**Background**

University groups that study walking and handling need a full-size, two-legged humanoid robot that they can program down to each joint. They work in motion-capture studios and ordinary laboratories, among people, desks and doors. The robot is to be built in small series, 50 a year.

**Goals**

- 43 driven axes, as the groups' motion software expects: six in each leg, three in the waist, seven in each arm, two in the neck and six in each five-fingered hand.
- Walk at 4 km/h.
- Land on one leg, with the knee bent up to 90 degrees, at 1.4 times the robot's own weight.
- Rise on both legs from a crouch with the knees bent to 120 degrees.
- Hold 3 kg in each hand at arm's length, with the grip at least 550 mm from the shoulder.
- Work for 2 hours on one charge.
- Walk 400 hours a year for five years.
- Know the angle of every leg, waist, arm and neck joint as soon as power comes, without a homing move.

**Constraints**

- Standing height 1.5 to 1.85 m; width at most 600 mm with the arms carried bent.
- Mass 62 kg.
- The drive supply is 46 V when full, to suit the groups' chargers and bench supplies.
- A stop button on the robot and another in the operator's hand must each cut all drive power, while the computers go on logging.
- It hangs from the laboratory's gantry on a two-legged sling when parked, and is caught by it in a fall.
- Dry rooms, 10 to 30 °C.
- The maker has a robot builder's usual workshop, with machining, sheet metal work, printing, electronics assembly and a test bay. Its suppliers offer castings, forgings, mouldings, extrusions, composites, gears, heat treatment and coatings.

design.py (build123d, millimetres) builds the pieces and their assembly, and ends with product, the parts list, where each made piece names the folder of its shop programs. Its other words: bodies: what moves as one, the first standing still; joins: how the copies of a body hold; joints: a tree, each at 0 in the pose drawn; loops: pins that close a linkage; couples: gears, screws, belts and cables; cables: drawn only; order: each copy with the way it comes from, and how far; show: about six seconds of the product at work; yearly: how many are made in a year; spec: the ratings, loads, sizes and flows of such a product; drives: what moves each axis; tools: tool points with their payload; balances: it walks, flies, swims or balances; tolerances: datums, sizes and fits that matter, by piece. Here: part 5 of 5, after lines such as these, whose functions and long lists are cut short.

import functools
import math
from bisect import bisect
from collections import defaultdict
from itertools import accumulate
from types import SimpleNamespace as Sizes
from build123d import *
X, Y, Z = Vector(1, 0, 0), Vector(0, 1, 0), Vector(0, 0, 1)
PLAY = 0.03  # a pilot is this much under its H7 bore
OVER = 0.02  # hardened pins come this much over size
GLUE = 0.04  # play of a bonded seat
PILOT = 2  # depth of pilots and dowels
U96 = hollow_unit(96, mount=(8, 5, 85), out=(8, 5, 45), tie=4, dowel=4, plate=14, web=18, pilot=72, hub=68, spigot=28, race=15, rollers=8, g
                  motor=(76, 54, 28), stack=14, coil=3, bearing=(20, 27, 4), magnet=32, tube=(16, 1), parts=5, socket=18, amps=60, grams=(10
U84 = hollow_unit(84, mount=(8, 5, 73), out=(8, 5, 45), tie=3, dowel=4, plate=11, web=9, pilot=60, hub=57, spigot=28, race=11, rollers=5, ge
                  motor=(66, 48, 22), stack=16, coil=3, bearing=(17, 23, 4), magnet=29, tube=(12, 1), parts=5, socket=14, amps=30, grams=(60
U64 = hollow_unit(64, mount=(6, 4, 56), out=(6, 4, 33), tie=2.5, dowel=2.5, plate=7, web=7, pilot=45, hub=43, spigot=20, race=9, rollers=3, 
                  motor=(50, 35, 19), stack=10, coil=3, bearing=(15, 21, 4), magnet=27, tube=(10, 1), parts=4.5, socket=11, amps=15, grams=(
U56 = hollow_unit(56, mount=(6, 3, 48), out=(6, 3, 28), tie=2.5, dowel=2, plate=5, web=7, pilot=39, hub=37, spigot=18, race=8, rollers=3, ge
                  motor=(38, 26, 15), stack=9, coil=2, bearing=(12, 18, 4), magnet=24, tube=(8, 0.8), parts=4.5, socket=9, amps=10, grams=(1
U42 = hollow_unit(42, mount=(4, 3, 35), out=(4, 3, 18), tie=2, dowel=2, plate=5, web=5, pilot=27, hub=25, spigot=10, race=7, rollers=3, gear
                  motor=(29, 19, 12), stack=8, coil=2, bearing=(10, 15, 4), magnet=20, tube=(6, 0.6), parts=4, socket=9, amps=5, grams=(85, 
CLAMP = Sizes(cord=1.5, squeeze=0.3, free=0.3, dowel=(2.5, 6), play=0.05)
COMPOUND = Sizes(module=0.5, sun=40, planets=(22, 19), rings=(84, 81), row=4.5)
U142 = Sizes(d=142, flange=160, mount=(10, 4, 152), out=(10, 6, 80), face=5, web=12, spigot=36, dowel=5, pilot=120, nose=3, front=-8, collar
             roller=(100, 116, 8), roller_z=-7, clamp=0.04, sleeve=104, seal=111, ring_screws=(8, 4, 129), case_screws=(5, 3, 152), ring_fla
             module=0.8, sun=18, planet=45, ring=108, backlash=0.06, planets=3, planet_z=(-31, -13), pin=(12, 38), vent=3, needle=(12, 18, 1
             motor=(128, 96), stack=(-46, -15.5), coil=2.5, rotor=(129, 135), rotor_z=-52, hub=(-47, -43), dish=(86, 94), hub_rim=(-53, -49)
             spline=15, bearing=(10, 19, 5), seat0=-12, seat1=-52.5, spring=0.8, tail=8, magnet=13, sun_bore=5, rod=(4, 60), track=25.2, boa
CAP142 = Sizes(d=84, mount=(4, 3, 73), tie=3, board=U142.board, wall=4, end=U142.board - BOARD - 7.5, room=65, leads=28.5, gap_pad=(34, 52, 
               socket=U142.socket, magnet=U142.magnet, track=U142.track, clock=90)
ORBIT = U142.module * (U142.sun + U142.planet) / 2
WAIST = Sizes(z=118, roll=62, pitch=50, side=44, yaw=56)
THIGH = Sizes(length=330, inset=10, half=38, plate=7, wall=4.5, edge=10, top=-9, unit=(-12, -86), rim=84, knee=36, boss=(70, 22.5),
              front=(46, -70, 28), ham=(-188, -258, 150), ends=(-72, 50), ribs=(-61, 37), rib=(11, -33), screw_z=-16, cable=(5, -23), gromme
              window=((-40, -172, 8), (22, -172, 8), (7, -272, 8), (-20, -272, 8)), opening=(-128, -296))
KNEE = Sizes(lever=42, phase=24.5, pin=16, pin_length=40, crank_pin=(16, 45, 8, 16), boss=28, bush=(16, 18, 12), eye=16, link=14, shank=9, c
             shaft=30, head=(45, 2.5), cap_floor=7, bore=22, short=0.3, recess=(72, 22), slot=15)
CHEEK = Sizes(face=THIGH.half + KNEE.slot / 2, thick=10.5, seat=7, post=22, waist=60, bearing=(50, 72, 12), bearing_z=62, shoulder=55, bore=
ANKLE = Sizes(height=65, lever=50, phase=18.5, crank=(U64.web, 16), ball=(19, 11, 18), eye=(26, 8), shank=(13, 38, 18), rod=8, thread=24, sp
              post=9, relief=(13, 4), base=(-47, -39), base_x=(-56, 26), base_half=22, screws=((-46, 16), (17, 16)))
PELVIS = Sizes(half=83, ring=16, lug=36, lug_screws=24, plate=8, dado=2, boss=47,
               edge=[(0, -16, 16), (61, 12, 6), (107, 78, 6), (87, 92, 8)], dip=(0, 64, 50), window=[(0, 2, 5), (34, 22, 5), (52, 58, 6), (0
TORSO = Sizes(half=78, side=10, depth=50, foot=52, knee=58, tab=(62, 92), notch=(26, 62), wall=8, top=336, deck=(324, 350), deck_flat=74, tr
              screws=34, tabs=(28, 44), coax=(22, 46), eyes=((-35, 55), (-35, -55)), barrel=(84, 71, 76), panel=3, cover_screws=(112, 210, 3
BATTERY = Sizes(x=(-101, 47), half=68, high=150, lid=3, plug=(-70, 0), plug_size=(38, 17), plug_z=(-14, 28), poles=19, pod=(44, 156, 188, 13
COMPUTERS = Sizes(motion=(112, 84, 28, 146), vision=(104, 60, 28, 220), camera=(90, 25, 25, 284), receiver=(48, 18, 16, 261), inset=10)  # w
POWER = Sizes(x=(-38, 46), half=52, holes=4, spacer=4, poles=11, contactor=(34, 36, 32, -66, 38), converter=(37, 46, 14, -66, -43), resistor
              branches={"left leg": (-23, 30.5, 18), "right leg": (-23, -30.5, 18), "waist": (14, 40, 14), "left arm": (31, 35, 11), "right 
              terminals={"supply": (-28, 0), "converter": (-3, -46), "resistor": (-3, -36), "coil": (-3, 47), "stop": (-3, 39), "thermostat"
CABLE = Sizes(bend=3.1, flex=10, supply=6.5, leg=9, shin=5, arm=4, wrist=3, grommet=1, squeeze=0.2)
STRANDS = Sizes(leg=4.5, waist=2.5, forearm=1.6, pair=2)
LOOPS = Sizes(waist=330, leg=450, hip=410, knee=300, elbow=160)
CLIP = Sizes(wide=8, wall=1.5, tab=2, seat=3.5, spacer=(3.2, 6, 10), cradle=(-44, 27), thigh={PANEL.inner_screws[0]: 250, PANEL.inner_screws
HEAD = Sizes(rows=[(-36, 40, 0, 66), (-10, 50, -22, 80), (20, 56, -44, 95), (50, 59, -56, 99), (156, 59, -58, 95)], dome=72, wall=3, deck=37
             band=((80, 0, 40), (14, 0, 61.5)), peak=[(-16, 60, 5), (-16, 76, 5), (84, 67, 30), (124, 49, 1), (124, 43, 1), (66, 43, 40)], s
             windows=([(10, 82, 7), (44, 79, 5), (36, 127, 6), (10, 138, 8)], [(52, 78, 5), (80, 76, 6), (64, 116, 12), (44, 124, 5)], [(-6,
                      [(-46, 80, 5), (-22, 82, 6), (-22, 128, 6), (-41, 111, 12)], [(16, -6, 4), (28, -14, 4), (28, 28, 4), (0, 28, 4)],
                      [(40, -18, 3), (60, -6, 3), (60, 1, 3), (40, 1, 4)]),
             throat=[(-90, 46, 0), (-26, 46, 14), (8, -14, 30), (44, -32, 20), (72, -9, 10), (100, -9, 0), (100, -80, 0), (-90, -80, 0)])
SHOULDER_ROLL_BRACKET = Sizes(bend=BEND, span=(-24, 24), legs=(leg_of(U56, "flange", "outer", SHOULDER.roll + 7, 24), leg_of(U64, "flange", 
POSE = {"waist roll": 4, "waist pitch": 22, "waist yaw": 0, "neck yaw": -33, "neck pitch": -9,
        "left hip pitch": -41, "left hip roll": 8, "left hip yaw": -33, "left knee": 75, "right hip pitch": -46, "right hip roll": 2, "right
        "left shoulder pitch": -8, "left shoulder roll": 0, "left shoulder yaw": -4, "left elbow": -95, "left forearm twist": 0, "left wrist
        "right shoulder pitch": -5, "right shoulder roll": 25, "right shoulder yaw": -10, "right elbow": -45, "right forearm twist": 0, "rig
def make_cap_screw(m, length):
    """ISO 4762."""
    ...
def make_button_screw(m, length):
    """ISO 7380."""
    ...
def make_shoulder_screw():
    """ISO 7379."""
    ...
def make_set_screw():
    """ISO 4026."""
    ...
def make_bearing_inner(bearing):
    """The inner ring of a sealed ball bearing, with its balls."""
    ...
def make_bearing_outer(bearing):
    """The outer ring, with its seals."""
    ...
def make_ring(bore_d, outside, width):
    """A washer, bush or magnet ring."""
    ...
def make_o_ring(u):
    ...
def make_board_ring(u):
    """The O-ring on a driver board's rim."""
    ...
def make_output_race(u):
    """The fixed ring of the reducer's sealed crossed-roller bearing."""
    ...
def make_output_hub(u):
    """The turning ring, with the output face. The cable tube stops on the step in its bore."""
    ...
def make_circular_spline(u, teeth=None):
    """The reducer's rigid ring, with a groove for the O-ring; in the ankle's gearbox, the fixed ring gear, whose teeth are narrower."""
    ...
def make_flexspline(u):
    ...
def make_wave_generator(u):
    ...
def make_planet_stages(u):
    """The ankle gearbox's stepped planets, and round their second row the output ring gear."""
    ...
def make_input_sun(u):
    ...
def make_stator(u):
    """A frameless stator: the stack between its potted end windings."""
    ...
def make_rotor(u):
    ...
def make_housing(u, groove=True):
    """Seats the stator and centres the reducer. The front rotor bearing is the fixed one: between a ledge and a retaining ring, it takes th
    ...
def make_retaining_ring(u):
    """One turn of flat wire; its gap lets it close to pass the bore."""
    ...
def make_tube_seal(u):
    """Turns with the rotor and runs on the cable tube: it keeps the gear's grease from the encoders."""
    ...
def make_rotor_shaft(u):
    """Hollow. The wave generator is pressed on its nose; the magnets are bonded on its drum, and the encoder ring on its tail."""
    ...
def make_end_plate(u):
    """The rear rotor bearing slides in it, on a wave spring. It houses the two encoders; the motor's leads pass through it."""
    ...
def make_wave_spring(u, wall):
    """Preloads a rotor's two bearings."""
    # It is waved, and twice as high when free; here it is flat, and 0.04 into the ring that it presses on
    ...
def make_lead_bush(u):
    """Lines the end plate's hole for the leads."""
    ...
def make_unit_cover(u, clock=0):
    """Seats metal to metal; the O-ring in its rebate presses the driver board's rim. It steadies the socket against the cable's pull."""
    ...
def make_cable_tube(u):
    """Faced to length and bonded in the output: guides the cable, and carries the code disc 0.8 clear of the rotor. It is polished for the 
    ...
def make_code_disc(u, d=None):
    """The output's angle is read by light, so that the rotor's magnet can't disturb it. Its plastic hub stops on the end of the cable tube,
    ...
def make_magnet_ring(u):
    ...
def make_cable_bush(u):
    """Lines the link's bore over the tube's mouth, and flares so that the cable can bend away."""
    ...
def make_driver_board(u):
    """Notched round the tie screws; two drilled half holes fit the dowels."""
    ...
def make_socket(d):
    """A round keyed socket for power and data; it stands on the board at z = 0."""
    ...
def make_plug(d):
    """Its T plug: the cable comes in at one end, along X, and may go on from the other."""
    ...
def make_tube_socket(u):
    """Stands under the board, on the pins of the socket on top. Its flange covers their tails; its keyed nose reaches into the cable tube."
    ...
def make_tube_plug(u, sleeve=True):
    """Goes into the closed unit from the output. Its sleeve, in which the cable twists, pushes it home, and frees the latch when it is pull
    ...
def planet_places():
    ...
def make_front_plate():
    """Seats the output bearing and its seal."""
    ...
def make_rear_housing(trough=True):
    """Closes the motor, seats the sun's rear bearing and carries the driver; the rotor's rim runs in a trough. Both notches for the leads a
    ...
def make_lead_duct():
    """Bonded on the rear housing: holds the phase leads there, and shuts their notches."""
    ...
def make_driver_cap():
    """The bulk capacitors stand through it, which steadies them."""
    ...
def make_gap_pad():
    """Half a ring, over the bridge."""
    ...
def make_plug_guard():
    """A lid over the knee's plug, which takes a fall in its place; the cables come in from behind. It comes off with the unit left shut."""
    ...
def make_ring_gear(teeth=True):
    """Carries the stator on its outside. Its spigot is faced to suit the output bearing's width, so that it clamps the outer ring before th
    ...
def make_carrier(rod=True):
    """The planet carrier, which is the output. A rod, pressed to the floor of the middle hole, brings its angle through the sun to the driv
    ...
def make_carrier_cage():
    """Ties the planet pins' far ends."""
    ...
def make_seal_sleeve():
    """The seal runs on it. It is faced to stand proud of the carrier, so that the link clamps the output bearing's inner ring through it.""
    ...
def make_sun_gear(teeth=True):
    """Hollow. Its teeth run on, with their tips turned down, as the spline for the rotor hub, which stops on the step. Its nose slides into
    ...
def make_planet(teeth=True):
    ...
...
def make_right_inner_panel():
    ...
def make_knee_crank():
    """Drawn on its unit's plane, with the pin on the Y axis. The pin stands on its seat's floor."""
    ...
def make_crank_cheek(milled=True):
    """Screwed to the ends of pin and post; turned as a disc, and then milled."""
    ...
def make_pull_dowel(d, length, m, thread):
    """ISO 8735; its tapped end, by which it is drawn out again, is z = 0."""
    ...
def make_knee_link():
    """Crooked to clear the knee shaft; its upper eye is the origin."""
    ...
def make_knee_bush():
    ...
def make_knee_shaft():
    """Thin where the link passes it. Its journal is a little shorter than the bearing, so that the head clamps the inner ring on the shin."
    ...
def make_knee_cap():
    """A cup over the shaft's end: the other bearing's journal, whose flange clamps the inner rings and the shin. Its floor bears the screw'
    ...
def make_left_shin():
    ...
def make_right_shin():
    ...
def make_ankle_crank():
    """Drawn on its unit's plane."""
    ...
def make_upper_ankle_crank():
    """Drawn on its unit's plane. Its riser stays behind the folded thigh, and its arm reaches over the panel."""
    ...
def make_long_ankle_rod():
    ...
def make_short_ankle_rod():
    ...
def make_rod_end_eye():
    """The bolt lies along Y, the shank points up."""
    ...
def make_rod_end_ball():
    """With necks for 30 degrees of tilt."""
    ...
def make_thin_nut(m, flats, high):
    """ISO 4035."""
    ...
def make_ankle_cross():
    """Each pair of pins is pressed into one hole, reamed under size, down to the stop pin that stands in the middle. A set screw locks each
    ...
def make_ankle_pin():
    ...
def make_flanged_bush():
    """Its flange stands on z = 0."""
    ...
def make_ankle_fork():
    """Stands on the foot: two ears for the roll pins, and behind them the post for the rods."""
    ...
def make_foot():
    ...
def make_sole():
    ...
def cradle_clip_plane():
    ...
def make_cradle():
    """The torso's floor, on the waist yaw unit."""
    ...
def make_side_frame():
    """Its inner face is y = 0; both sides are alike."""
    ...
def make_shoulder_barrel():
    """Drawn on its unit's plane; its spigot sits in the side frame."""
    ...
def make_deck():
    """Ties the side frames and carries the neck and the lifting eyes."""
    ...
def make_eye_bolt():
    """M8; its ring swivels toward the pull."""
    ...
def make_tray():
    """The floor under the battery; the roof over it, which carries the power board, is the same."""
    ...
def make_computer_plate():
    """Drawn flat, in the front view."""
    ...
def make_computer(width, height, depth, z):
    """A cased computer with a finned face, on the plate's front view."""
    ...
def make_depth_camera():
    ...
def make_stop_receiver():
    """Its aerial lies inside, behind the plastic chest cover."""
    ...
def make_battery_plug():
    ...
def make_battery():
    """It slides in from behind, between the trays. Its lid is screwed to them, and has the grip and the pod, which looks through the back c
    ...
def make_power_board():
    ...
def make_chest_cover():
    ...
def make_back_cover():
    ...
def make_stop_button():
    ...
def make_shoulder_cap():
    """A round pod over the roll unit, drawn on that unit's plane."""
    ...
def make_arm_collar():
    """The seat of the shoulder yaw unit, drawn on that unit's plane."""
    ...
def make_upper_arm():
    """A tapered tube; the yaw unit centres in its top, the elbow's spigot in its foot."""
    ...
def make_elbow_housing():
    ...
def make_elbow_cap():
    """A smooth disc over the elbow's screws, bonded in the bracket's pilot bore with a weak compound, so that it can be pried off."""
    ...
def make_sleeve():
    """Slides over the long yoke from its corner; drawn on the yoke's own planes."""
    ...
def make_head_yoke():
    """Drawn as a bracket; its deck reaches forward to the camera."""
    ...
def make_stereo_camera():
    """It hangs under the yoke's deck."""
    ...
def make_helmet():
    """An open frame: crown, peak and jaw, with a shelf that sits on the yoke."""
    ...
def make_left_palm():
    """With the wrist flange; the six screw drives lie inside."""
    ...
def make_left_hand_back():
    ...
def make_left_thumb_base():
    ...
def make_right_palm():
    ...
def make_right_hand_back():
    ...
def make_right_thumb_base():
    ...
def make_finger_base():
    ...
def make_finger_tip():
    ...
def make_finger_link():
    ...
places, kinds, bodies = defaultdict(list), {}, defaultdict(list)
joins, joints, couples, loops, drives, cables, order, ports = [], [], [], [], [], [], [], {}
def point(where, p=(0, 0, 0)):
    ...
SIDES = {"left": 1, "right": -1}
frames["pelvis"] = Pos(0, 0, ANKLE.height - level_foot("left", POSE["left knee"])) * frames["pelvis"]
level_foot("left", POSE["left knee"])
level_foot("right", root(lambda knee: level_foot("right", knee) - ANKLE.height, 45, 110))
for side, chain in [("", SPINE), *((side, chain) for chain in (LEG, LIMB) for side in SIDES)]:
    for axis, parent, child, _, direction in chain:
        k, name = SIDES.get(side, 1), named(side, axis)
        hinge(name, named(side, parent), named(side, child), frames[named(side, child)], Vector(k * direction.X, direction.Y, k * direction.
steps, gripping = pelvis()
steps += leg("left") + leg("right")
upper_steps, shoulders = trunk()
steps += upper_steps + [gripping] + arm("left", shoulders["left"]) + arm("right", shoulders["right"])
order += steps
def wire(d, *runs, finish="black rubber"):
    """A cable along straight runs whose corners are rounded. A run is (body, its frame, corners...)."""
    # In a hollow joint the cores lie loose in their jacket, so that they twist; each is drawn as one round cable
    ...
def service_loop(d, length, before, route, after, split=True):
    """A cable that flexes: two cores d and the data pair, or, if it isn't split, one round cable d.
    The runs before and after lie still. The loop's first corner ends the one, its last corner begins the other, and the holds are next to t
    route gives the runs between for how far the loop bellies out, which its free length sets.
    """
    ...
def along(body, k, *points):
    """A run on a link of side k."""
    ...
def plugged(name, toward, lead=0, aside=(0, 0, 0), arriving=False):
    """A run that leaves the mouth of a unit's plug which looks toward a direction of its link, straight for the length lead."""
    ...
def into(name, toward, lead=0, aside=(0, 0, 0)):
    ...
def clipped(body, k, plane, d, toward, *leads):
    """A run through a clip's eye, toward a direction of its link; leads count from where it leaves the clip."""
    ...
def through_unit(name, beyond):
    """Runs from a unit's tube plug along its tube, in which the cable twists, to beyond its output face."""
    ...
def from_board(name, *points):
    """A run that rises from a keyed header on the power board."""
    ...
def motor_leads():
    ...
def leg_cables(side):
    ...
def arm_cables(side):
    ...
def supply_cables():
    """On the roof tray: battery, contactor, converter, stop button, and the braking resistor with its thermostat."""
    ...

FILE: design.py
def trunk_cables():
    t, c, at, gap = TORSO, COMPUTERS, POWER.terminals, (BATTERY.half + TORSO.half) / 2
    x = POWER.branches["waist"][0]
    wire(CABLE.shin, plugged("waist branch", Y, 17.6), along("torso", 1, (x + 8, gap, 234), (x, gap - 1.5, 87), (34, 36, 88)), into("waist yaw", X, 26))
    over = cradle_clip_plane().offset(CLIP.tab + CLIP.spacer[2])
    service_loop(STRANDS.waist, LOOPS.waist, [plugged("waist yaw", -X, 11), along("torso", -1, (-30, 40, 90)), clipped("torso", -1, over, CABLE.shin, -X, -18, 0, 30)],
                 lambda belly: [along("torso", -1, (-168 - belly, 22, 32)), along("pelvis", -1, (-182 - belly, 6, 259))], [into("waist roll", Z, 20)])
    wire(CABLE.shin, *through_unit("waist roll", 22), along("waist yoke", 1, (-14, -44, 0), (-35, -45, WAIST.pitch)), into("waist pitch", -X))
    wire(CABLE.wrist, plugged("neck branch", -Y, 11), along("torso", 1, (14, -58, 294), (24, -14, 292)), into("neck yaw", X, 16))
    wire(CABLE.wrist, *through_unit("neck yaw", 16), into("neck pitch", -Z, 20))
    front = t.tray_x[1] + t.panel + 12
    # The head camera's coaxial cable passes the neck's pitch axis, and hangs slack beside the neck.
    wire(CABLE.wrist, along("head", 1, (HEAD.camera[3] - HEAD.camera[0] / 2, 30, 21), (36, 30, 21), (20, 41, 14), (-14, 42.5, -6)), along("torso", 1, (4, 70, 402), (26, 72, 384), (*t.coax, 372), (*t.coax, 304), (front - 6, 62, 296), (front + 8, 66, 262)),
         along("torso", 1, (front + 8, 66, c.vision[3] + 18), (front + 8, c.vision[0] / 2, c.vision[3] + 18)))
    for name, (width, _, _, z), k in (("vision", c.vision, 1), ("motion", c.motion, -1)):
        wire(CABLE.wrist, from_board(name, (*at[name], 286)), along("torso", k, (46, 69, 284), (front, 69, 262), (front, 69, z), (front, width / 2, z)))
    level = c.motion[3] + 16
    wire(CABLE.arm, from_board("data", (*at["data"], 296)), along("torso", -1, (46, 71, 294), (front + 7, 71, 266), (front + 7, 71, level), (front + 7, c.motion[0] / 2, level)))
    wire(CABLE.wrist, along("torso", 1, (front + 6, 30, c.camera[3] - c.camera[1] / 2), (front + 6, 30, c.vision[3] + c.vision[1] / 2)))
    wire(CABLE.wrist, from_board("receiver", (*at["receiver"], 279)), along("torso", -1, (46, 60, 279), (front - 4, 60, 274), (front - 4, 42, c.receiver[3]), (front - 4, c.receiver[0] / 2, c.receiver[3])))
    wire(CABLE.wrist, along("torso", 1, (front, c.vision[0] / 2, c.vision[3] - 16), (front, 69, c.vision[3] - 16), (front, 69, c.motion[3]), (front, c.motion[0] / 2, c.motion[3])))
    back = PELVIS.dado - PELVIS.half - PELVIS.plate - PELVIS.imu[2] / 2
    wire(CABLE.wrist, plugged("waist roll", -Z, 66), along("pelvis", 1, (back - 18, 0, PELVIS.imu_z), (back - PELVIS.imu[2] / 2, 0, PELVIS.imu_z)))


motor_leads()
supply_cables()
trunk_cables()
for side in SIDES:
    leg_cables(side)
    arm_cables(side)


def copies(name, piece):
    return [where * piece for where in places[name]]


if __name__ == "__main__":
    assembly = Compound(children=[
        *copies("Pelvis back", make_pelvis_back()),  # Pelvis back
        *copies("Slot grommet", make_slot_grommet()),  # Slot grommet
        *copies("Hip ring", make_hip_ring()),  # Hip ring
        *copies("Screw M5x14", make_cap_screw(5, 14)),  # Screw M5x14
        *copies("Pelvis front", make_pelvis_front()),  # Pelvis front
        *copies("Inertial sensor", make_eared_box(*PELVIS.imu)),  # Inertial sensor
        *copies("Screw M3x8", make_cap_screw(3, 8)),  # Screw M3x8
        *copies("Hip pitch bracket", make_hip_pitch_bracket()),  # Hip pitch bracket
        *copies("Hip roll bracket", make_hip_roll_bracket()),  # Hip roll bracket
        *copies("Front plate", make_front_plate()),  # Front plate
        *copies("Rear housing", make_rear_housing()),  # Rear housing
        *copies("Driver cap", make_driver_cap()),  # Driver cap
        *copies("Ring gear", make_ring_gear()),  # Ring gear
        *copies("Carrier", make_carrier()),  # Carrier
        *copies("Carrier cage", make_carrier_cage()),  # Carrier cage
        *copies("Seal sleeve", make_seal_sleeve()),  # Seal sleeve
        *copies("Sun gear", make_sun_gear()),  # Sun gear
        *copies("Rotor hub", make_rotor_hub()),  # Rotor hub
        *copies("Stator 142", make_big_stator()),  # Stator 142
        *copies("Rotor 142", make_ring(*U142.rotor, U142.stack[1] + 1 - U142.rotor_z)),  # Rotor 142
        *copies("Roller bearing outer", make_roller_ring(True)),  # Roller bearing outer
        *copies("Roller bearing inner", make_roller_ring(False)),  # Roller bearing inner
        *copies("Lip seal", make_ring(U142.sleeve, U142.seal + GLUE, 2)),  # Lip seal
        *copies("Bearing 10x19x5 outer", make_bearing_outer(U142.bearing)),  # Bearing 10x19x5 outer
        *copies("Bearing 10x19x5 inner", make_bearing_inner(U142.bearing)),  # Bearing 10x19x5 inner
        *copies("Wave spring 142", make_wave_spring(U142, 1.5)),  # Wave spring 142
        *copies("Lead duct", make_lead_duct()),  # Lead duct
        *copies("Gap pad", make_gap_pad()),  # Gap pad
        *copies("Encoder magnet", make_magnet_ring(U142)),  # Encoder magnet
        *copies("Code disc 142", make_code_disc(U142, U142.rod[0])),  # Code disc 142
        *copies("Encoder rod", make_pin(*U142.rod)),  # Encoder rod
        *copies("Dowel 2.5x6", make_pin(*CLAMP.dowel)),  # Dowel 2.5x6
        *copies("Board O-ring 65", make_board_ring(CAP142)),  # Board O-ring 65
        *copies("Bulk capacitor", make_pin(*CAP142.cans[:2])),  # Bulk capacitor
        *copies("Dowel 5x16", make_pin(U142.dowel, 16)),  # Dowel 5x16
        *copies("Planet pin", make_pin(U142.pin[0] + OVER, U142.pin[1])),  # Planet pin
        *copies("Planet", make_planet()),  # Planet
        *copies("Needle bush", make_ring(U142.needle[0] + OVER + PLAY, *U142.needle[1:])),  # Needle bush
        *copies("Thrust washer", make_ring(*U142.washer)),  # Thrust washer
        *copies("Driver board 142", make_driver_board(CAP142)),  # Driver board 142
        *copies("Socket 18", make_socket(18)),  # Socket 18
        *copies("Plug 18", make_plug(18)),  # Plug 18
        *copies("Screw M4x8", make_cap_screw(4, 8)),  # Screw M4x8
        *copies("Screw M3x12", make_cap_screw(3, 12)),  # Screw M3x12
        *copies("Screw M4x20", make_cap_screw(4, 20)),  # Screw M4x20
        *copies("Left thigh cap", make_left_thigh_cap()),  # Left thigh cap
        *copies("Split grommet", make_grommet(*THIGH.grommet, THIGH.rib[0])),  # Split grommet
        *copies("Screw M6x14", make_cap_screw(6, 14)),  # Screw M6x14
        *copies("Output race 96 i80", make_output_race(U96)),  # Output race 96 i80
        *copies("Output hub 96 i80", make_output_hub(U96)),  # Output hub 96 i80
        *copies("Circular spline 96 i80", make_circular_spline(U96)),  # Circular spline 96 i80
        *copies("Flexspline 96 i80", make_flexspline(U96)),  # Flexspline 96 i80
        *copies("Wave generator 96 i80", make_wave_generator(U96)),  # Wave generator 96 i80
        *copies("Stator 96", make_stator(U96)),  # Stator 96
        *copies("Rotor 96", make_rotor(U96)),  # Rotor 96
        *copies("Housing 96", make_housing(U96)),  # Housing 96
        *copies("End plate 96", make_end_plate(U96)),  # End plate 96
        *copies("Cover 96", make_unit_cover(U96)),  # Cover 96
        *copies("Rotor shaft 96", make_rotor_shaft(U96)),  # Rotor shaft 96
        *copies("Cable tube 96", make_cable_tube(U96)),  # Cable tube 96
        *copies("Bearing 20x27x4 outer", make_bearing_outer(U96.bearing)),  # Bearing 20x27x4 outer
        *copies("Bearing 20x27x4 inner", make_bearing_inner(U96.bearing)),  # Bearing 20x27x4 inner
        *copies("Wave spring 96", make_wave_spring(U96, 1)),  # Wave spring 96
        *copies("O-ring 96", make_o_ring(U96)),  # O-ring 96
        *copies("Rotor encoder ring 96", make_magnet_ring(U96)),  # Rotor encoder ring 96
        *copies("Code disc 96", make_code_disc(U96)),  # Code disc 96
        *copies("Lead bush 96", make_lead_bush(U96)),  # Lead bush 96
        *copies("Retaining ring 96", make_retaining_ring(U96)),  # Retaining ring 96
        *copies("Tube seal 96", make_tube_seal(U96)),  # Tube seal 96
        *copies("Board O-ring 75", make_board_ring(U96)),  # Board O-ring 75
        *copies("Driver board 96", make_driver_board(U96)),  # Driver board 96
        *copies("Tube socket 96", make_tube_socket(U96)),  # Tube socket 96
        *copies("Tube plug 96", make_tube_plug(U96)),  # Tube plug 96
        *copies("Screw M4x50", make_cap_screw(4, 50)),  # Screw M4x50
        *copies("Screw M5x22", make_cap_screw(5, 22)),  # Screw M5x22
        *copies("Cable bush 96", make_cable_bush(U96)),  # Cable bush 96
        *copies("Output race 96 i50", make_output_race(U96)),  # Output race 96 i50
        *copies("Output hub 96 i50", make_output_hub(U96)),  # Output hub 96 i50
        *copies("Circular spline 96 i50", make_circular_spline(U96)),  # Circular spline 96 i50
        *copies("Flexspline 96 i50", make_flexspline(U96)),  # Flexspline 96 i50
        *copies("Wave generator 96 i50", make_wave_generator(U96)),  # Wave generator 96 i50
        *copies("Screw M5x12", make_cap_screw(5, 12)),  # Screw M5x12

        *copies("Bearing 50x72x12 outer", make_bearing_outer(CHEEK.bearing)),  # Bearing 50x72x12 outer
        *copies("Bearing 50x72x12 inner", make_bearing_inner(CHEEK.bearing)),  # Bearing 50x72x12 inner
        *copies("Left outer thigh", make_left_outer_thigh()),  # Left outer thigh
        *copies("Bearing 40x62x12 outer", make_bearing_outer(KNEE.bearing)),  # Bearing 40x62x12 outer
        *copies("Bearing 40x62x12 inner", make_bearing_inner(KNEE.bearing)),  # Bearing 40x62x12 inner
        *copies("Left inner thigh", make_left_inner_thigh()),  # Left inner thigh
        *copies("Left shin", make_left_shin()),  # Left shin
        *copies("Ankle cross", make_ankle_cross()),  # Ankle cross
        *copies("Ankle fork", make_ankle_fork()),  # Ankle fork
        *copies("Foot", make_foot()),  # Foot
        *copies("Sole", make_sole()),  # Sole
        *copies("Stop pin", make_pin(ANKLE.stop + OVER, 2 * ANKLE.cross[1])),  # Stop pin
        *copies("Ankle bush", make_flanged_bush()),  # Ankle bush
        *copies("Ankle pin", make_ankle_pin()),  # Ankle pin
        *copies("Set screw M3x5", make_set_screw()),  # Set screw M3x5
        *copies("Screw M5x16", make_cap_screw(5, 16)),  # Screw M5x16
        *copies("Output race 64 i30", make_output_race(U64)),  # Output race 64 i30
        *copies("Output hub 64 i30", make_output_hub(U64)),  # Output hub 64 i30
        *copies("Ring gear 64 i30", make_circular_spline(U64, COMPOUND.row)),  # Ring gear 64 i30
        *copies("Planet stages 64 i30", make_planet_stages(U64)),  # Planet stages 64 i30
        *copies("Input sun 64 i30", make_input_sun(U64)),  # Input sun 64 i30
        *copies("Stator 64", make_stator(U64)),  # Stator 64
        *copies("Rotor 64", make_rotor(U64)),  # Rotor 64
        *copies("Housing 64", make_housing(U64)),  # Housing 64
        *copies("End plate 64", make_end_plate(U64)),  # End plate 64
        *copies("Cover 64", make_unit_cover(U64)),  # Cover 64
        *copies("Rotor shaft 64", make_rotor_shaft(U64)),  # Rotor shaft 64
        *copies("Cable tube 64", make_cable_tube(U64)),  # Cable tube 64
        *copies("Bearing 15x21x4 outer", make_bearing_outer(U64.bearing)),  # Bearing 15x21x4 outer
        *copies("Bearing 15x21x4 inner", make_bearing_inner(U64.bearing)),  # Bearing 15x21x4 inner
        *copies("Wave spring 64", make_wave_spring(U64, 1)),  # Wave spring 64
        *copies("O-ring 64", make_o_ring(U64)),  # O-ring 64
        *copies("Rotor encoder ring 64", make_magnet_ring(U64)),  # Rotor encoder ring 64
        *copies("Code disc 64", make_code_disc(U64)),  # Code disc 64
        *copies("Lead bush 64", make_lead_bush(U64)),  # Lead bush 64
        *copies("Retaining ring 64", make_retaining_ring(U64)),  # Retaining ring 64
        *copies("Tube seal 64", make_tube_seal(U64)),  # Tube seal 64
        *copies("Board O-ring 49", make_board_ring(U64)),  # Board O-ring 49
        *copies("Driver board 64", make_driver_board(U64)),  # Driver board 64
        *copies("Socket 11", make_socket(11)),  # Socket 11
        *copies("Plug 11", make_plug(11)),  # Plug 11
        *copies("Tube socket 64", make_tube_socket(U64)),  # Tube socket 64
        *copies("Tube plug 64", make_tube_plug(U64)),  # Tube plug 64
        *copies("Screw M2.5x45", make_cap_screw(2.5, 45)),  # Screw M2.5x45
        *copies("Upper ankle crank", make_upper_ankle_crank()),  # Upper ankle crank
        *copies("Ankle crank", make_ankle_crank()),  # Ankle crank
        *copies("Long ankle rod", make_long_ankle_rod()),  # Long ankle rod
        *copies("Rod end eye", make_rod_end_eye()),  # Rod end eye
        *copies("Rod end ball", make_rod_end_ball()),  # Rod end ball
        *copies("Jam nut", make_thin_nut(8, 13, 4)),  # Jam nut
        *copies("Button screw M8x30", make_button_screw(8, 30)),  # Button screw M8x30
        *copies("Screw M4x10", make_cap_screw(4, 10)),  # Screw M4x10
        *copies("Cable bush 64", make_cable_bush(U64)),  # Cable bush 64
        *copies("End plug 64", make_tube_plug(U64, sleeve=False)),  # End plug 64
        *copies("Short ankle rod", make_short_ankle_rod()),  # Short ankle rod
        *copies("Knee link", make_knee_link()),  # Knee link
        *copies("Knee bush", make_knee_bush()),  # Knee bush
        *copies("Knee pin", make_pin(KNEE.pin + OVER, KNEE.pin_length)),  # Knee pin
        *copies("Clip spacer", make_ring(*CLIP.spacer)),  # Clip spacer
        *copies("Cable clip 5", make_cable_clip(CABLE.shin)),  # Cable clip 5
        *copies("Button screw M3x22", make_button_screw(3, 22)),  # Button screw M3x22
        *copies("Cable clip 9", make_cable_clip(CABLE.leg)),  # Cable clip 9
        *copies("Screw M3x20", make_cap_screw(3, 20)),  # Screw M3x20
        *copies("Fused plug 18", make_plug(18)),  # Fused plug 18
        *copies("Plug guard", make_plug_guard()),  # Plug guard
        *copies("Crank pin", make_pull_dowel(*KNEE.crank_pin)),  # Crank pin
        *copies("Knee crank", make_knee_crank()),  # Knee crank
        *copies("Crank cheek", make_crank_cheek()),  # Crank cheek
        *copies("Knee shaft", make_knee_shaft()),  # Knee shaft
        *copies("Knee cap", make_knee_cap()),  # Knee cap
        *copies("Screw M4x18", make_cap_screw(4, 18)),  # Screw M4x18
        *copies("Button screw M8x16", make_button_screw(8, 16)),  # Button screw M8x16
        *copies("Left outer panel", make_left_outer_panel()),  # Left outer panel
        *copies("Button screw M3x10", make_button_screw(3, 10)),  # Button screw M3x10
        *copies("Left inner panel", make_left_inner_panel()),  # Left inner panel
        *copies("Shoulder screw", make_shoulder_screw()),  # Shoulder screw
        *copies("Right thigh cap", make_right_thigh_cap()),  # Right thigh cap
        *copies("Right outer thigh", make_right_outer_thigh()),  # Right outer thigh
        *copies("Right inner thigh", make_right_inner_thigh()),  # Right inner thigh
        *copies("Right shin", make_right_shin()),  # Right shin
        *copies("Right outer panel", make_right_outer_panel()),  # Right outer panel
        *copies("Right inner panel", make_right_inner_panel()),  # Right inner panel
        *copies("Waist roll bracket", make_waist_roll_bracket()),  # Waist roll bracket
        *copies("Waist pitch bracket", make_waist_pitch_bracket()),  # Waist pitch bracket
        *copies("Cradle", make_cradle()),  # Cradle
        *copies("Output race 84 i80", make_output_race(U84)),  # Output race 84 i80
        *copies("Output hub 84 i80", make_output_hub(U84)),  # Output hub 84 i80
        *copies("Circular spline 84 i80", make_circular_spline(U84)),  # Circular spline 84 i80
        *copies("Flexspline 84 i80", make_flexspline(U84)),  # Flexspline 84 i80
        *copies("Wave generator 84 i80", make_wave_generator(U84)),  # Wave generator 84 i80
        *copies("Stator 84", make_stator(U84)),  # Stator 84
        *copies("Rotor 84", make_rotor(U84)),  # Rotor 84
        *copies("Housing 84", make_housing(U84)),  # Housing 84
        *copies("End plate 84", make_end_plate(U84)),  # End plate 84
        *copies("Cover 84", make_unit_cover(U84)),  # Cover 84
        *copies("Rotor shaft 84", make_rotor_shaft(U84)),  # Rotor shaft 84
        *copies("Cable tube 84", make_cable_tube(U84)),  # Cable tube 84
        *copies("Bearing 17x23x4 outer", make_bearing_outer(U84.bearing)),  # Bearing 17x23x4 outer
        *copies("Bearing 17x23x4 inner", make_bearing_inner(U84.bearing)),  # Bearing 17x23x4 inner
        *copies("Wave spring 84", make_wave_spring(U84, 1)),  # Wave spring 84
        *copies("O-ring 84", make_o_ring(U84)),  # O-ring 84
        *copies("Rotor encoder ring 84", make_magnet_ring(U84)),  # Rotor encoder ring 84
        *copies("Code disc 84", make_code_disc(U84)),  # Code disc 84
        *copies("Lead bush 84", make_lead_bush(U84)),  # Lead bush 84
        *copies("Retaining ring 84", make_retaining_ring(U84)),  # Retaining ring 84
        *copies("Tube seal 84", make_tube_seal(U84)),  # Tube seal 84
        *copies("Driver board 84", make_driver_board(U84)),  # Driver board 84
        *copies("Socket 14", make_socket(14)),  # Socket 14
        *copies("Plug 14", make_plug(14)),  # Plug 14
        *copies("Tube socket 84", make_tube_socket(U84)),  # Tube socket 84
        *copies("Screw M3x50", make_cap_screw(3, 50)),  # Screw M3x50
        *copies("Tube plug 84", make_tube_plug(U84)),  # Tube plug 84
        *copies("Cable bush 84", make_cable_bush(U84)),  # Cable bush 84
        *copies("End plug 84", make_tube_plug(U84, sleeve=False)),  # End plug 84
        *copies("Tray", make_tray()),  # Tray
        *copies("Deck", make_deck()),  # Deck
        *copies("Spacer", make_ring(3.2, 6, POWER.spacer)),  # Spacer
        *copies("Power board", make_power_board()),  # Power board
        *copies("Socket 9", make_socket(9)),  # Socket 9
        *copies("Plug 9", make_plug(9)),  # Plug 9
        *copies("Screw M3x10", make_cap_screw(3, 10)),  # Screw M3x10
        *copies("Contactor", make_eared_box(*POWER.contactor[:3])),  # Contactor
        *copies("Screw M3x6", make_cap_screw(3, 6)),  # Screw M3x6
        *copies("Converter", make_eared_box(*POWER.converter[:3])),  # Converter
        *copies("Long yoke", make_long_yoke()),  # Long yoke
        *copies("Lifting eye", make_eye_bolt()),  # Lifting eye
        *copies("Braking resistor", make_eared_box(*POWER.resistor[:3])),  # Braking resistor
        *copies("Deck grommet", make_round_grommet(U42.plate)),  # Deck grommet
        *copies("Output race 42 i50", make_output_race(U42)),  # Output race 42 i50
        *copies("Output hub 42 i50", make_output_hub(U42)),  # Output hub 42 i50
        *copies("Circular spline 42 i50", make_circular_spline(U42)),  # Circular spline 42 i50
        *copies("Flexspline 42 i50", make_flexspline(U42)),  # Flexspline 42 i50
        *copies("Wave generator 42 i50", make_wave_generator(U42)),  # Wave generator 42 i50
        *copies("Stator 42", make_stator(U42)),  # Stator 42
        *copies("Rotor 42", make_rotor(U42)),  # Rotor 42
        *copies("Housing 42", make_housing(U42)),  # Housing 42
        *copies("End plate 42", make_end_plate(U42)),  # End plate 42
        *copies("Cover 42", make_unit_cover(U42)),  # Cover 42
        *copies("Rotor shaft 42", make_rotor_shaft(U42)),  # Rotor shaft 42
        *copies("Cable tube 42", make_cable_tube(U42)),  # Cable tube 42
        *copies("Bearing 10x15x4 outer", make_bearing_outer(U42.bearing)),  # Bearing 10x15x4 outer
        *copies("Bearing 10x15x4 inner", make_bearing_inner(U42.bearing)),  # Bearing 10x15x4 inner
        *copies("Wave spring 42", make_wave_spring(U42, 1)),  # Wave spring 42
        *copies("O-ring 42", make_o_ring(U42)),  # O-ring 42
        *copies("Rotor encoder ring 42", make_magnet_ring(U42)),  # Rotor encoder ring 42
        *copies("Code disc 42", make_code_disc(U42)),  # Code disc 42
        *copies("Lead bush 42", make_lead_bush(U42)),  # Lead bush 42
        *copies("Retaining ring 42", make_retaining_ring(U42)),  # Retaining ring 42
        *copies("Tube seal 42", make_tube_seal(U42)),  # Tube seal 42
        *copies("Board O-ring 28", make_board_ring(U42)),  # Board O-ring 28
        *copies("Driver board 42", make_driver_board(U42)),  # Driver board 42
        *copies("Tube socket 42", make_tube_socket(U42)),  # Tube socket 42
        *copies("Tube plug 42", make_tube_plug(U42)),  # Tube plug 42
        *copies("Screw M2x40", make_cap_screw(2, 40)),  # Screw M2x40
        *copies("Shoulder pitch bracket", make_shoulder_pitch_bracket()),  # Shoulder pitch bracket
        *copies("Shoulder barrel", make_shoulder_barrel()),  # Shoulder barrel
        *copies("Output race 64 i80", make_output_race(U64)),  # Output race 64 i80
        *copies("Output hub 64 i80", make_output_hub(U64)),  # Output hub 64 i80
        *copies("Circular spline 64 i80", make_circular_spline(U64)),  # Circular spline 64 i80
        *copies("Flexspline 64 i80", make_flexspline(U64)),  # Flexspline 64 i80
        *copies("Wave generator 64 i80", make_wave_generator(U64)),  # Wave generator 64 i80
        *copies("Side frame", make_side_frame()),  # Side frame
        *copies("Screw M3x14", make_cap_screw(3, 14)),  # Screw M3x14
        *copies("Screw M4x14", make_cap_screw(4, 14)),  # Screw M4x14
        *copies("Motion computer", make_computer(*COMPUTERS.motion)),  # Motion computer
        *copies("Button screw M3x8", make_button_screw(3, 8)),  # Button screw M3x8
        *copies("Vision computer", make_computer(*COMPUTERS.vision)),  # Vision computer
        *copies("Depth camera", make_depth_camera()),  # Depth camera
        *copies("Stop receiver", make_stop_receiver()),  # Stop receiver
        *copies("Computer plate", make_computer_plate()),  # Computer plate
        *copies("Battery", make_battery()),  # Battery
        *copies("Battery plug", make_battery_plug()),  # Battery plug
        *copies("Stop button", make_stop_button()),  # Stop button
        *copies("Back cover", make_back_cover()),  # Back cover
        *copies("Button nut", make_thin_nut(16, 21, 3)),  # Button nut
        *copies("Chest cover", make_chest_cover()),  # Chest cover
        *copies("Head yoke", make_head_yoke()),  # Head yoke
        *copies("Stereo camera", make_stereo_camera()),  # Stereo camera
        *copies("Sleeve", make_sleeve()),  # Sleeve
        *copies("Button screw M3x6", make_button_screw(3, 6)),  # Button screw M3x6
        *copies("Cable bush 42", make_cable_bush(U42)),  # Cable bush 42
        *copies("End plug 42", make_tube_plug(U42, sleeve=False)),  # End plug 42
        *copies("Helmet", make_helmet()),  # Helmet
        *copies("Shoulder roll bracket", make_shoulder_roll_bracket()),  # Shoulder roll bracket
        *copies("Elbow bracket", make_elbow_bracket()),  # Elbow bracket
        *copies("Left wrist yoke", make_left_wrist_yoke()),  # Left wrist yoke
        *copies("Hand adapter", make_hand_adapter()),  # Hand adapter
        *copies("Arm collar", make_arm_collar()),  # Arm collar
        *copies("Output race 56 i100", make_output_race(U56)),  # Output race 56 i100
        *copies("Output hub 56 i100", make_output_hub(U56)),  # Output hub 56 i100
        *copies("Circular spline 56 i100", make_circular_spline(U56)),  # Circular spline 56 i100
        *copies("Flexspline 56 i100", make_flexspline(U56)),  # Flexspline 56 i100
        *copies("Wave generator 56 i100", make_wave_generator(U56)),  # Wave generator 56 i100
        *copies("Stator 56", make_stator(U56)),  # Stator 56
        *copies("Rotor 56", make_rotor(U56)),  # Rotor 56
        *copies("Housing 56", make_housing(U56)),  # Housing 56
        *copies("End plate 56", make_end_plate(U56)),  # End plate 56
        *copies("Cover 56", make_unit_cover(U56)),  # Cover 56
        *copies("Rotor shaft 56", make_rotor_shaft(U56)),  # Rotor shaft 56
        *copies("Cable tube 56", make_cable_tube(U56)),  # Cable tube 56
        *copies("Bearing 12x18x4 outer", make_bearing_outer(U56.bearing)),  # Bearing 12x18x4 outer
        *copies("Bearing 12x18x4 inner", make_bearing_inner(U56.bearing)),  # Bearing 12x18x4 inner
        *copies("Wave spring 56", make_wave_spring(U56, 1)),  # Wave spring 56
        *copies("O-ring 56", make_o_ring(U56)),  # O-ring 56
        *copies("Rotor encoder ring 56", make_magnet_ring(U56)),  # Rotor encoder ring 56
        *copies("Code disc 56", make_code_disc(U56)),  # Code disc 56
        *copies("Lead bush 56", make_lead_bush(U56)),  # Lead bush 56
        *copies("Retaining ring 56", make_retaining_ring(U56)),  # Retaining ring 56
        *copies("Tube seal 56", make_tube_seal(U56)),  # Tube seal 56
        *copies("Board O-ring 41", make_board_ring(U56)),  # Board O-ring 41
        *copies("Driver board 56", make_driver_board(U56)),  # Driver board 56
        *copies("Tube socket 56", make_tube_socket(U56)),  # Tube socket 56
        *copies("Tube plug 56", make_tube_plug(U56)),  # Tube plug 56
        *copies("Screw M2.5x40", make_cap_screw(2.5, 40)),  # Screw M2.5x40
        *copies("Round grommet", make_round_grommet(SHOULDER_ROLL_BRACKET.legs[1].thick)),  # Round grommet
        *copies("Elbow housing", make_elbow_housing()),  # Elbow housing
        *copies("Upper arm", make_upper_arm()),  # Upper arm
        *copies("Elbow cap", make_elbow_cap()),  # Elbow cap
        *copies("Cable bush 56", make_cable_bush(U56)),  # Cable bush 56
        *copies("Left palm", make_left_palm()),  # Left palm
        *copies("Left hand back", make_left_hand_back()),  # Left hand back
        *copies("Left thumb base", make_left_thumb_base()),  # Left thumb base
        *copies("Finger base", make_finger_base()),  # Finger base
        *copies("Finger tip", make_finger_tip()),  # Finger tip
        *copies("Finger link", make_finger_link()),  # Finger link
        *copies("Shoulder cap", make_shoulder_cap()),  # Shoulder cap
        *copies("Fused plug 9", make_plug(9)),  # Fused plug 9
        *copies("Output race 42 i100", make_output_race(U42)),  # Output race 42 i100
        *copies("Output hub 42 i100", make_output_hub(U42)),  # Output hub 42 i100
        *copies("Circular spline 42 i100", make_circular_spline(U42)),  # Circular spline 42 i100
        *copies("Flexspline 42 i100", make_flexspline(U42)),  # Flexspline 42 i100
        *copies("Wave generator 42 i100", make_wave_generator(U42)),  # Wave generator 42 i100
        *copies("Right wrist yoke", make_right_wrist_yoke()),  # Right wrist yoke
        *copies("Right palm", make_right_palm()),  # Right palm
        *copies("Right hand back", make_right_hand_back()),  # Right hand back
        *copies("Right thumb base", make_right_thumb_base()),  # Right thumb base
    ])

def stride(up, down, k):
    return {f"{up} hip pitch": -26, f"{up} hip roll": 6, f"{up} hip yaw": 8, f"{up} knee": 40, f"{up} ankle pitch": 8, f"{up} ankle roll": 5, f"{up} shoulder pitch": 30, f"{up} shoulder roll": 14,
            f"{down} shoulder pitch": -35, f"{down} shoulder roll": 14, "waist yaw": 14 * k, "waist roll": -4 * k, "neck yaw": -POSE["neck yaw"] - 14 * k}


def grip(angle):
    return {f"{side} {finger} finger": angle for side in SIDES for finger in ("little", "ring", "middle", "index")} | {f"{side} {part}": angle / 6 for side in SIDES for part in ("thumb", "thumb swing")}


reach = {"waist pitch": -10, "neck yaw": -POSE["neck yaw"], "neck pitch": 18, "left shoulder roll": 18, "left shoulder pitch": -55, "right shoulder pitch": -58, "left elbow": 70, "right elbow": 16,
         "left shoulder yaw": 12, "right shoulder yaw": -12, "left forearm twist": -30, "right forearm twist": -30, "left wrist pitch": 12, "right wrist pitch": -10, "left wrist roll": -25, "right wrist roll": -25}
lift = {**reach, "waist pitch": -18, "waist yaw": 30, "neck yaw": 60, "neck pitch": -10, "left shoulder pitch": -95, "right shoulder pitch": -98, "left elbow": 30, "right elbow": -30}
poses = [(stride("left", "right", 1), 0.8), ({}, 0.7), (stride("right", "left", -1), 0.8), ({}, 0.7), (reach | grip(-15), 1), (reach | grip(50), 0.5), (lift | grip(50), 1), ({}, 1)]

product = {
    "name": "Full-size electric humanoid robot",
    "yearly": 50,
    "pieces": kinds,
    "bodies": dict(bodies),
    "joins": joins,
    "joints": joints,
    "loops": loops,
    "couples": couples,
    "drives": drives,
    "tools": [{"on": f"{side.title()} palm-1", "at": point(ports[f"{side} hand"], (0, -25 * k, -70)), "payload_kg": 3} for side, k in SIDES.items()],
    "balances": True,
    # Supply
    # 46 V, 90 A and 260 A peak: battery (its own button) > keyed plug (150 A, 350 A peak) > 16 mm2 > contactor (125 A fuse, precharge) > power board. Its branches: each leg 50 A on 6 mm2 (15 A from the knee on), waist 20 A, each arm 10 A (5 A from the elbow on), neck 5 A.
    # The battery's red lead goes through the contactor, its black one straight to the board; every other cable has both its poles, and the coil's has two thin cores more, for the mirror contact. The battery is switched and charged in place, through the back cover.
    # All fuses are slow: they, the sockets and the cables pass twice their rating for the seconds that a motor is at its peak; the controller keeps each leg under 30 A on average, and under 120 A for a second.
    # Braking current goes back into the battery. Over 47.5 V, with the battery full or the contactor open, a chopper on the power board, which the bus itself feeds, burns up to 2.2 kW in the braking resistor.
    # That branch has a fuse of 15 A, which opens if the chopper sticks; the resistor's thermostat lies in the stop loop. The drivers' parts on the bus are rated 63 to 100 V, behind a suppressor that conducts from 53 V.
    # 24 V, 10 A: converter, fed ahead of the contactor (7.5 A fuse) > power board > both computers and the stop receiver, and through the stop loop a self-holding switch, which feeds the contactor's coil.
    # The loop is the stop button, the thermostat and the wireless stop's contacts, in series. Any of them, or the motion computer's RUN line, drops that switch: all drives go dead, the computers run on. Only a pulse on its ARM line sets the switch again; its ON line reads the contactor's mirror contact, and it starts no drive unless that has shown the main contacts open.
    # Data: the motion computer's terminated ports > one cable of six pairs, ARM, RUN and ON > power board > one pair down each branch, which an end plug or the hand terminates.
    # 5 V: the vision computer feeds the depth camera; 12 V: the stereo camera, over its coaxial cable. Each driver makes its own gate supply and 3.3 V. Hands (24 V 2 A) and inertial sensor hang on a chain, with converters of their own.
    # Each motor and its thermistor are wired to the driver board of their unit (red sleeve), which reads the rotor's angle and the output's absolute angle. There are no brakes.
    # When the bus goes dead, a capacitor on the boards of units 142, 96 and 64 keeps the bridge's lower transistors on, which shorts the motor's windings.
    # Each branch is a chain of hybrid cables (power and Ethernet) with a plug at each end: in at a unit's T plug, and on from that or from the tube plug under its board.
    # Over the waist, the hip pitch and the elbow, its plus, minus and data pair run side by side as three strands of the same cross-sections, from one plug to the next.
    # The chains: hip pitch > roll > yaw > knee > both ankle units; waist yaw > roll > pitch; shoulder pitch > roll > yaw > elbow > twist > wrist > hand; neck yaw > pitch.
    "cables": cables,
    # The planet pins are pressed into carrier and cage at once. Each piece's three seats are finished with a boring head in one set-up, and measured for their place.
    "tolerances": {name: {"general": "ISO 2768-mK", "datums": [[-ORBIT, 0, face], [0, 0, face + inward]], "features": [{"at": [x, y, face + inward], "position": U142.pin_position} for x, y in planet_places()]}
                   for name, face, inward in (("Carrier", U142.seat0, PILOT), ("Carrier cage", U142.cage[2], -PILOT))},
    "order": order,
    "show": [{"move": {name: pose.get(name, 0) for other, _ in poses for name in other}, "seconds": seconds} for pose, seconds in poses],
    "spec": {"grams": 62000, "volts": 46},
}
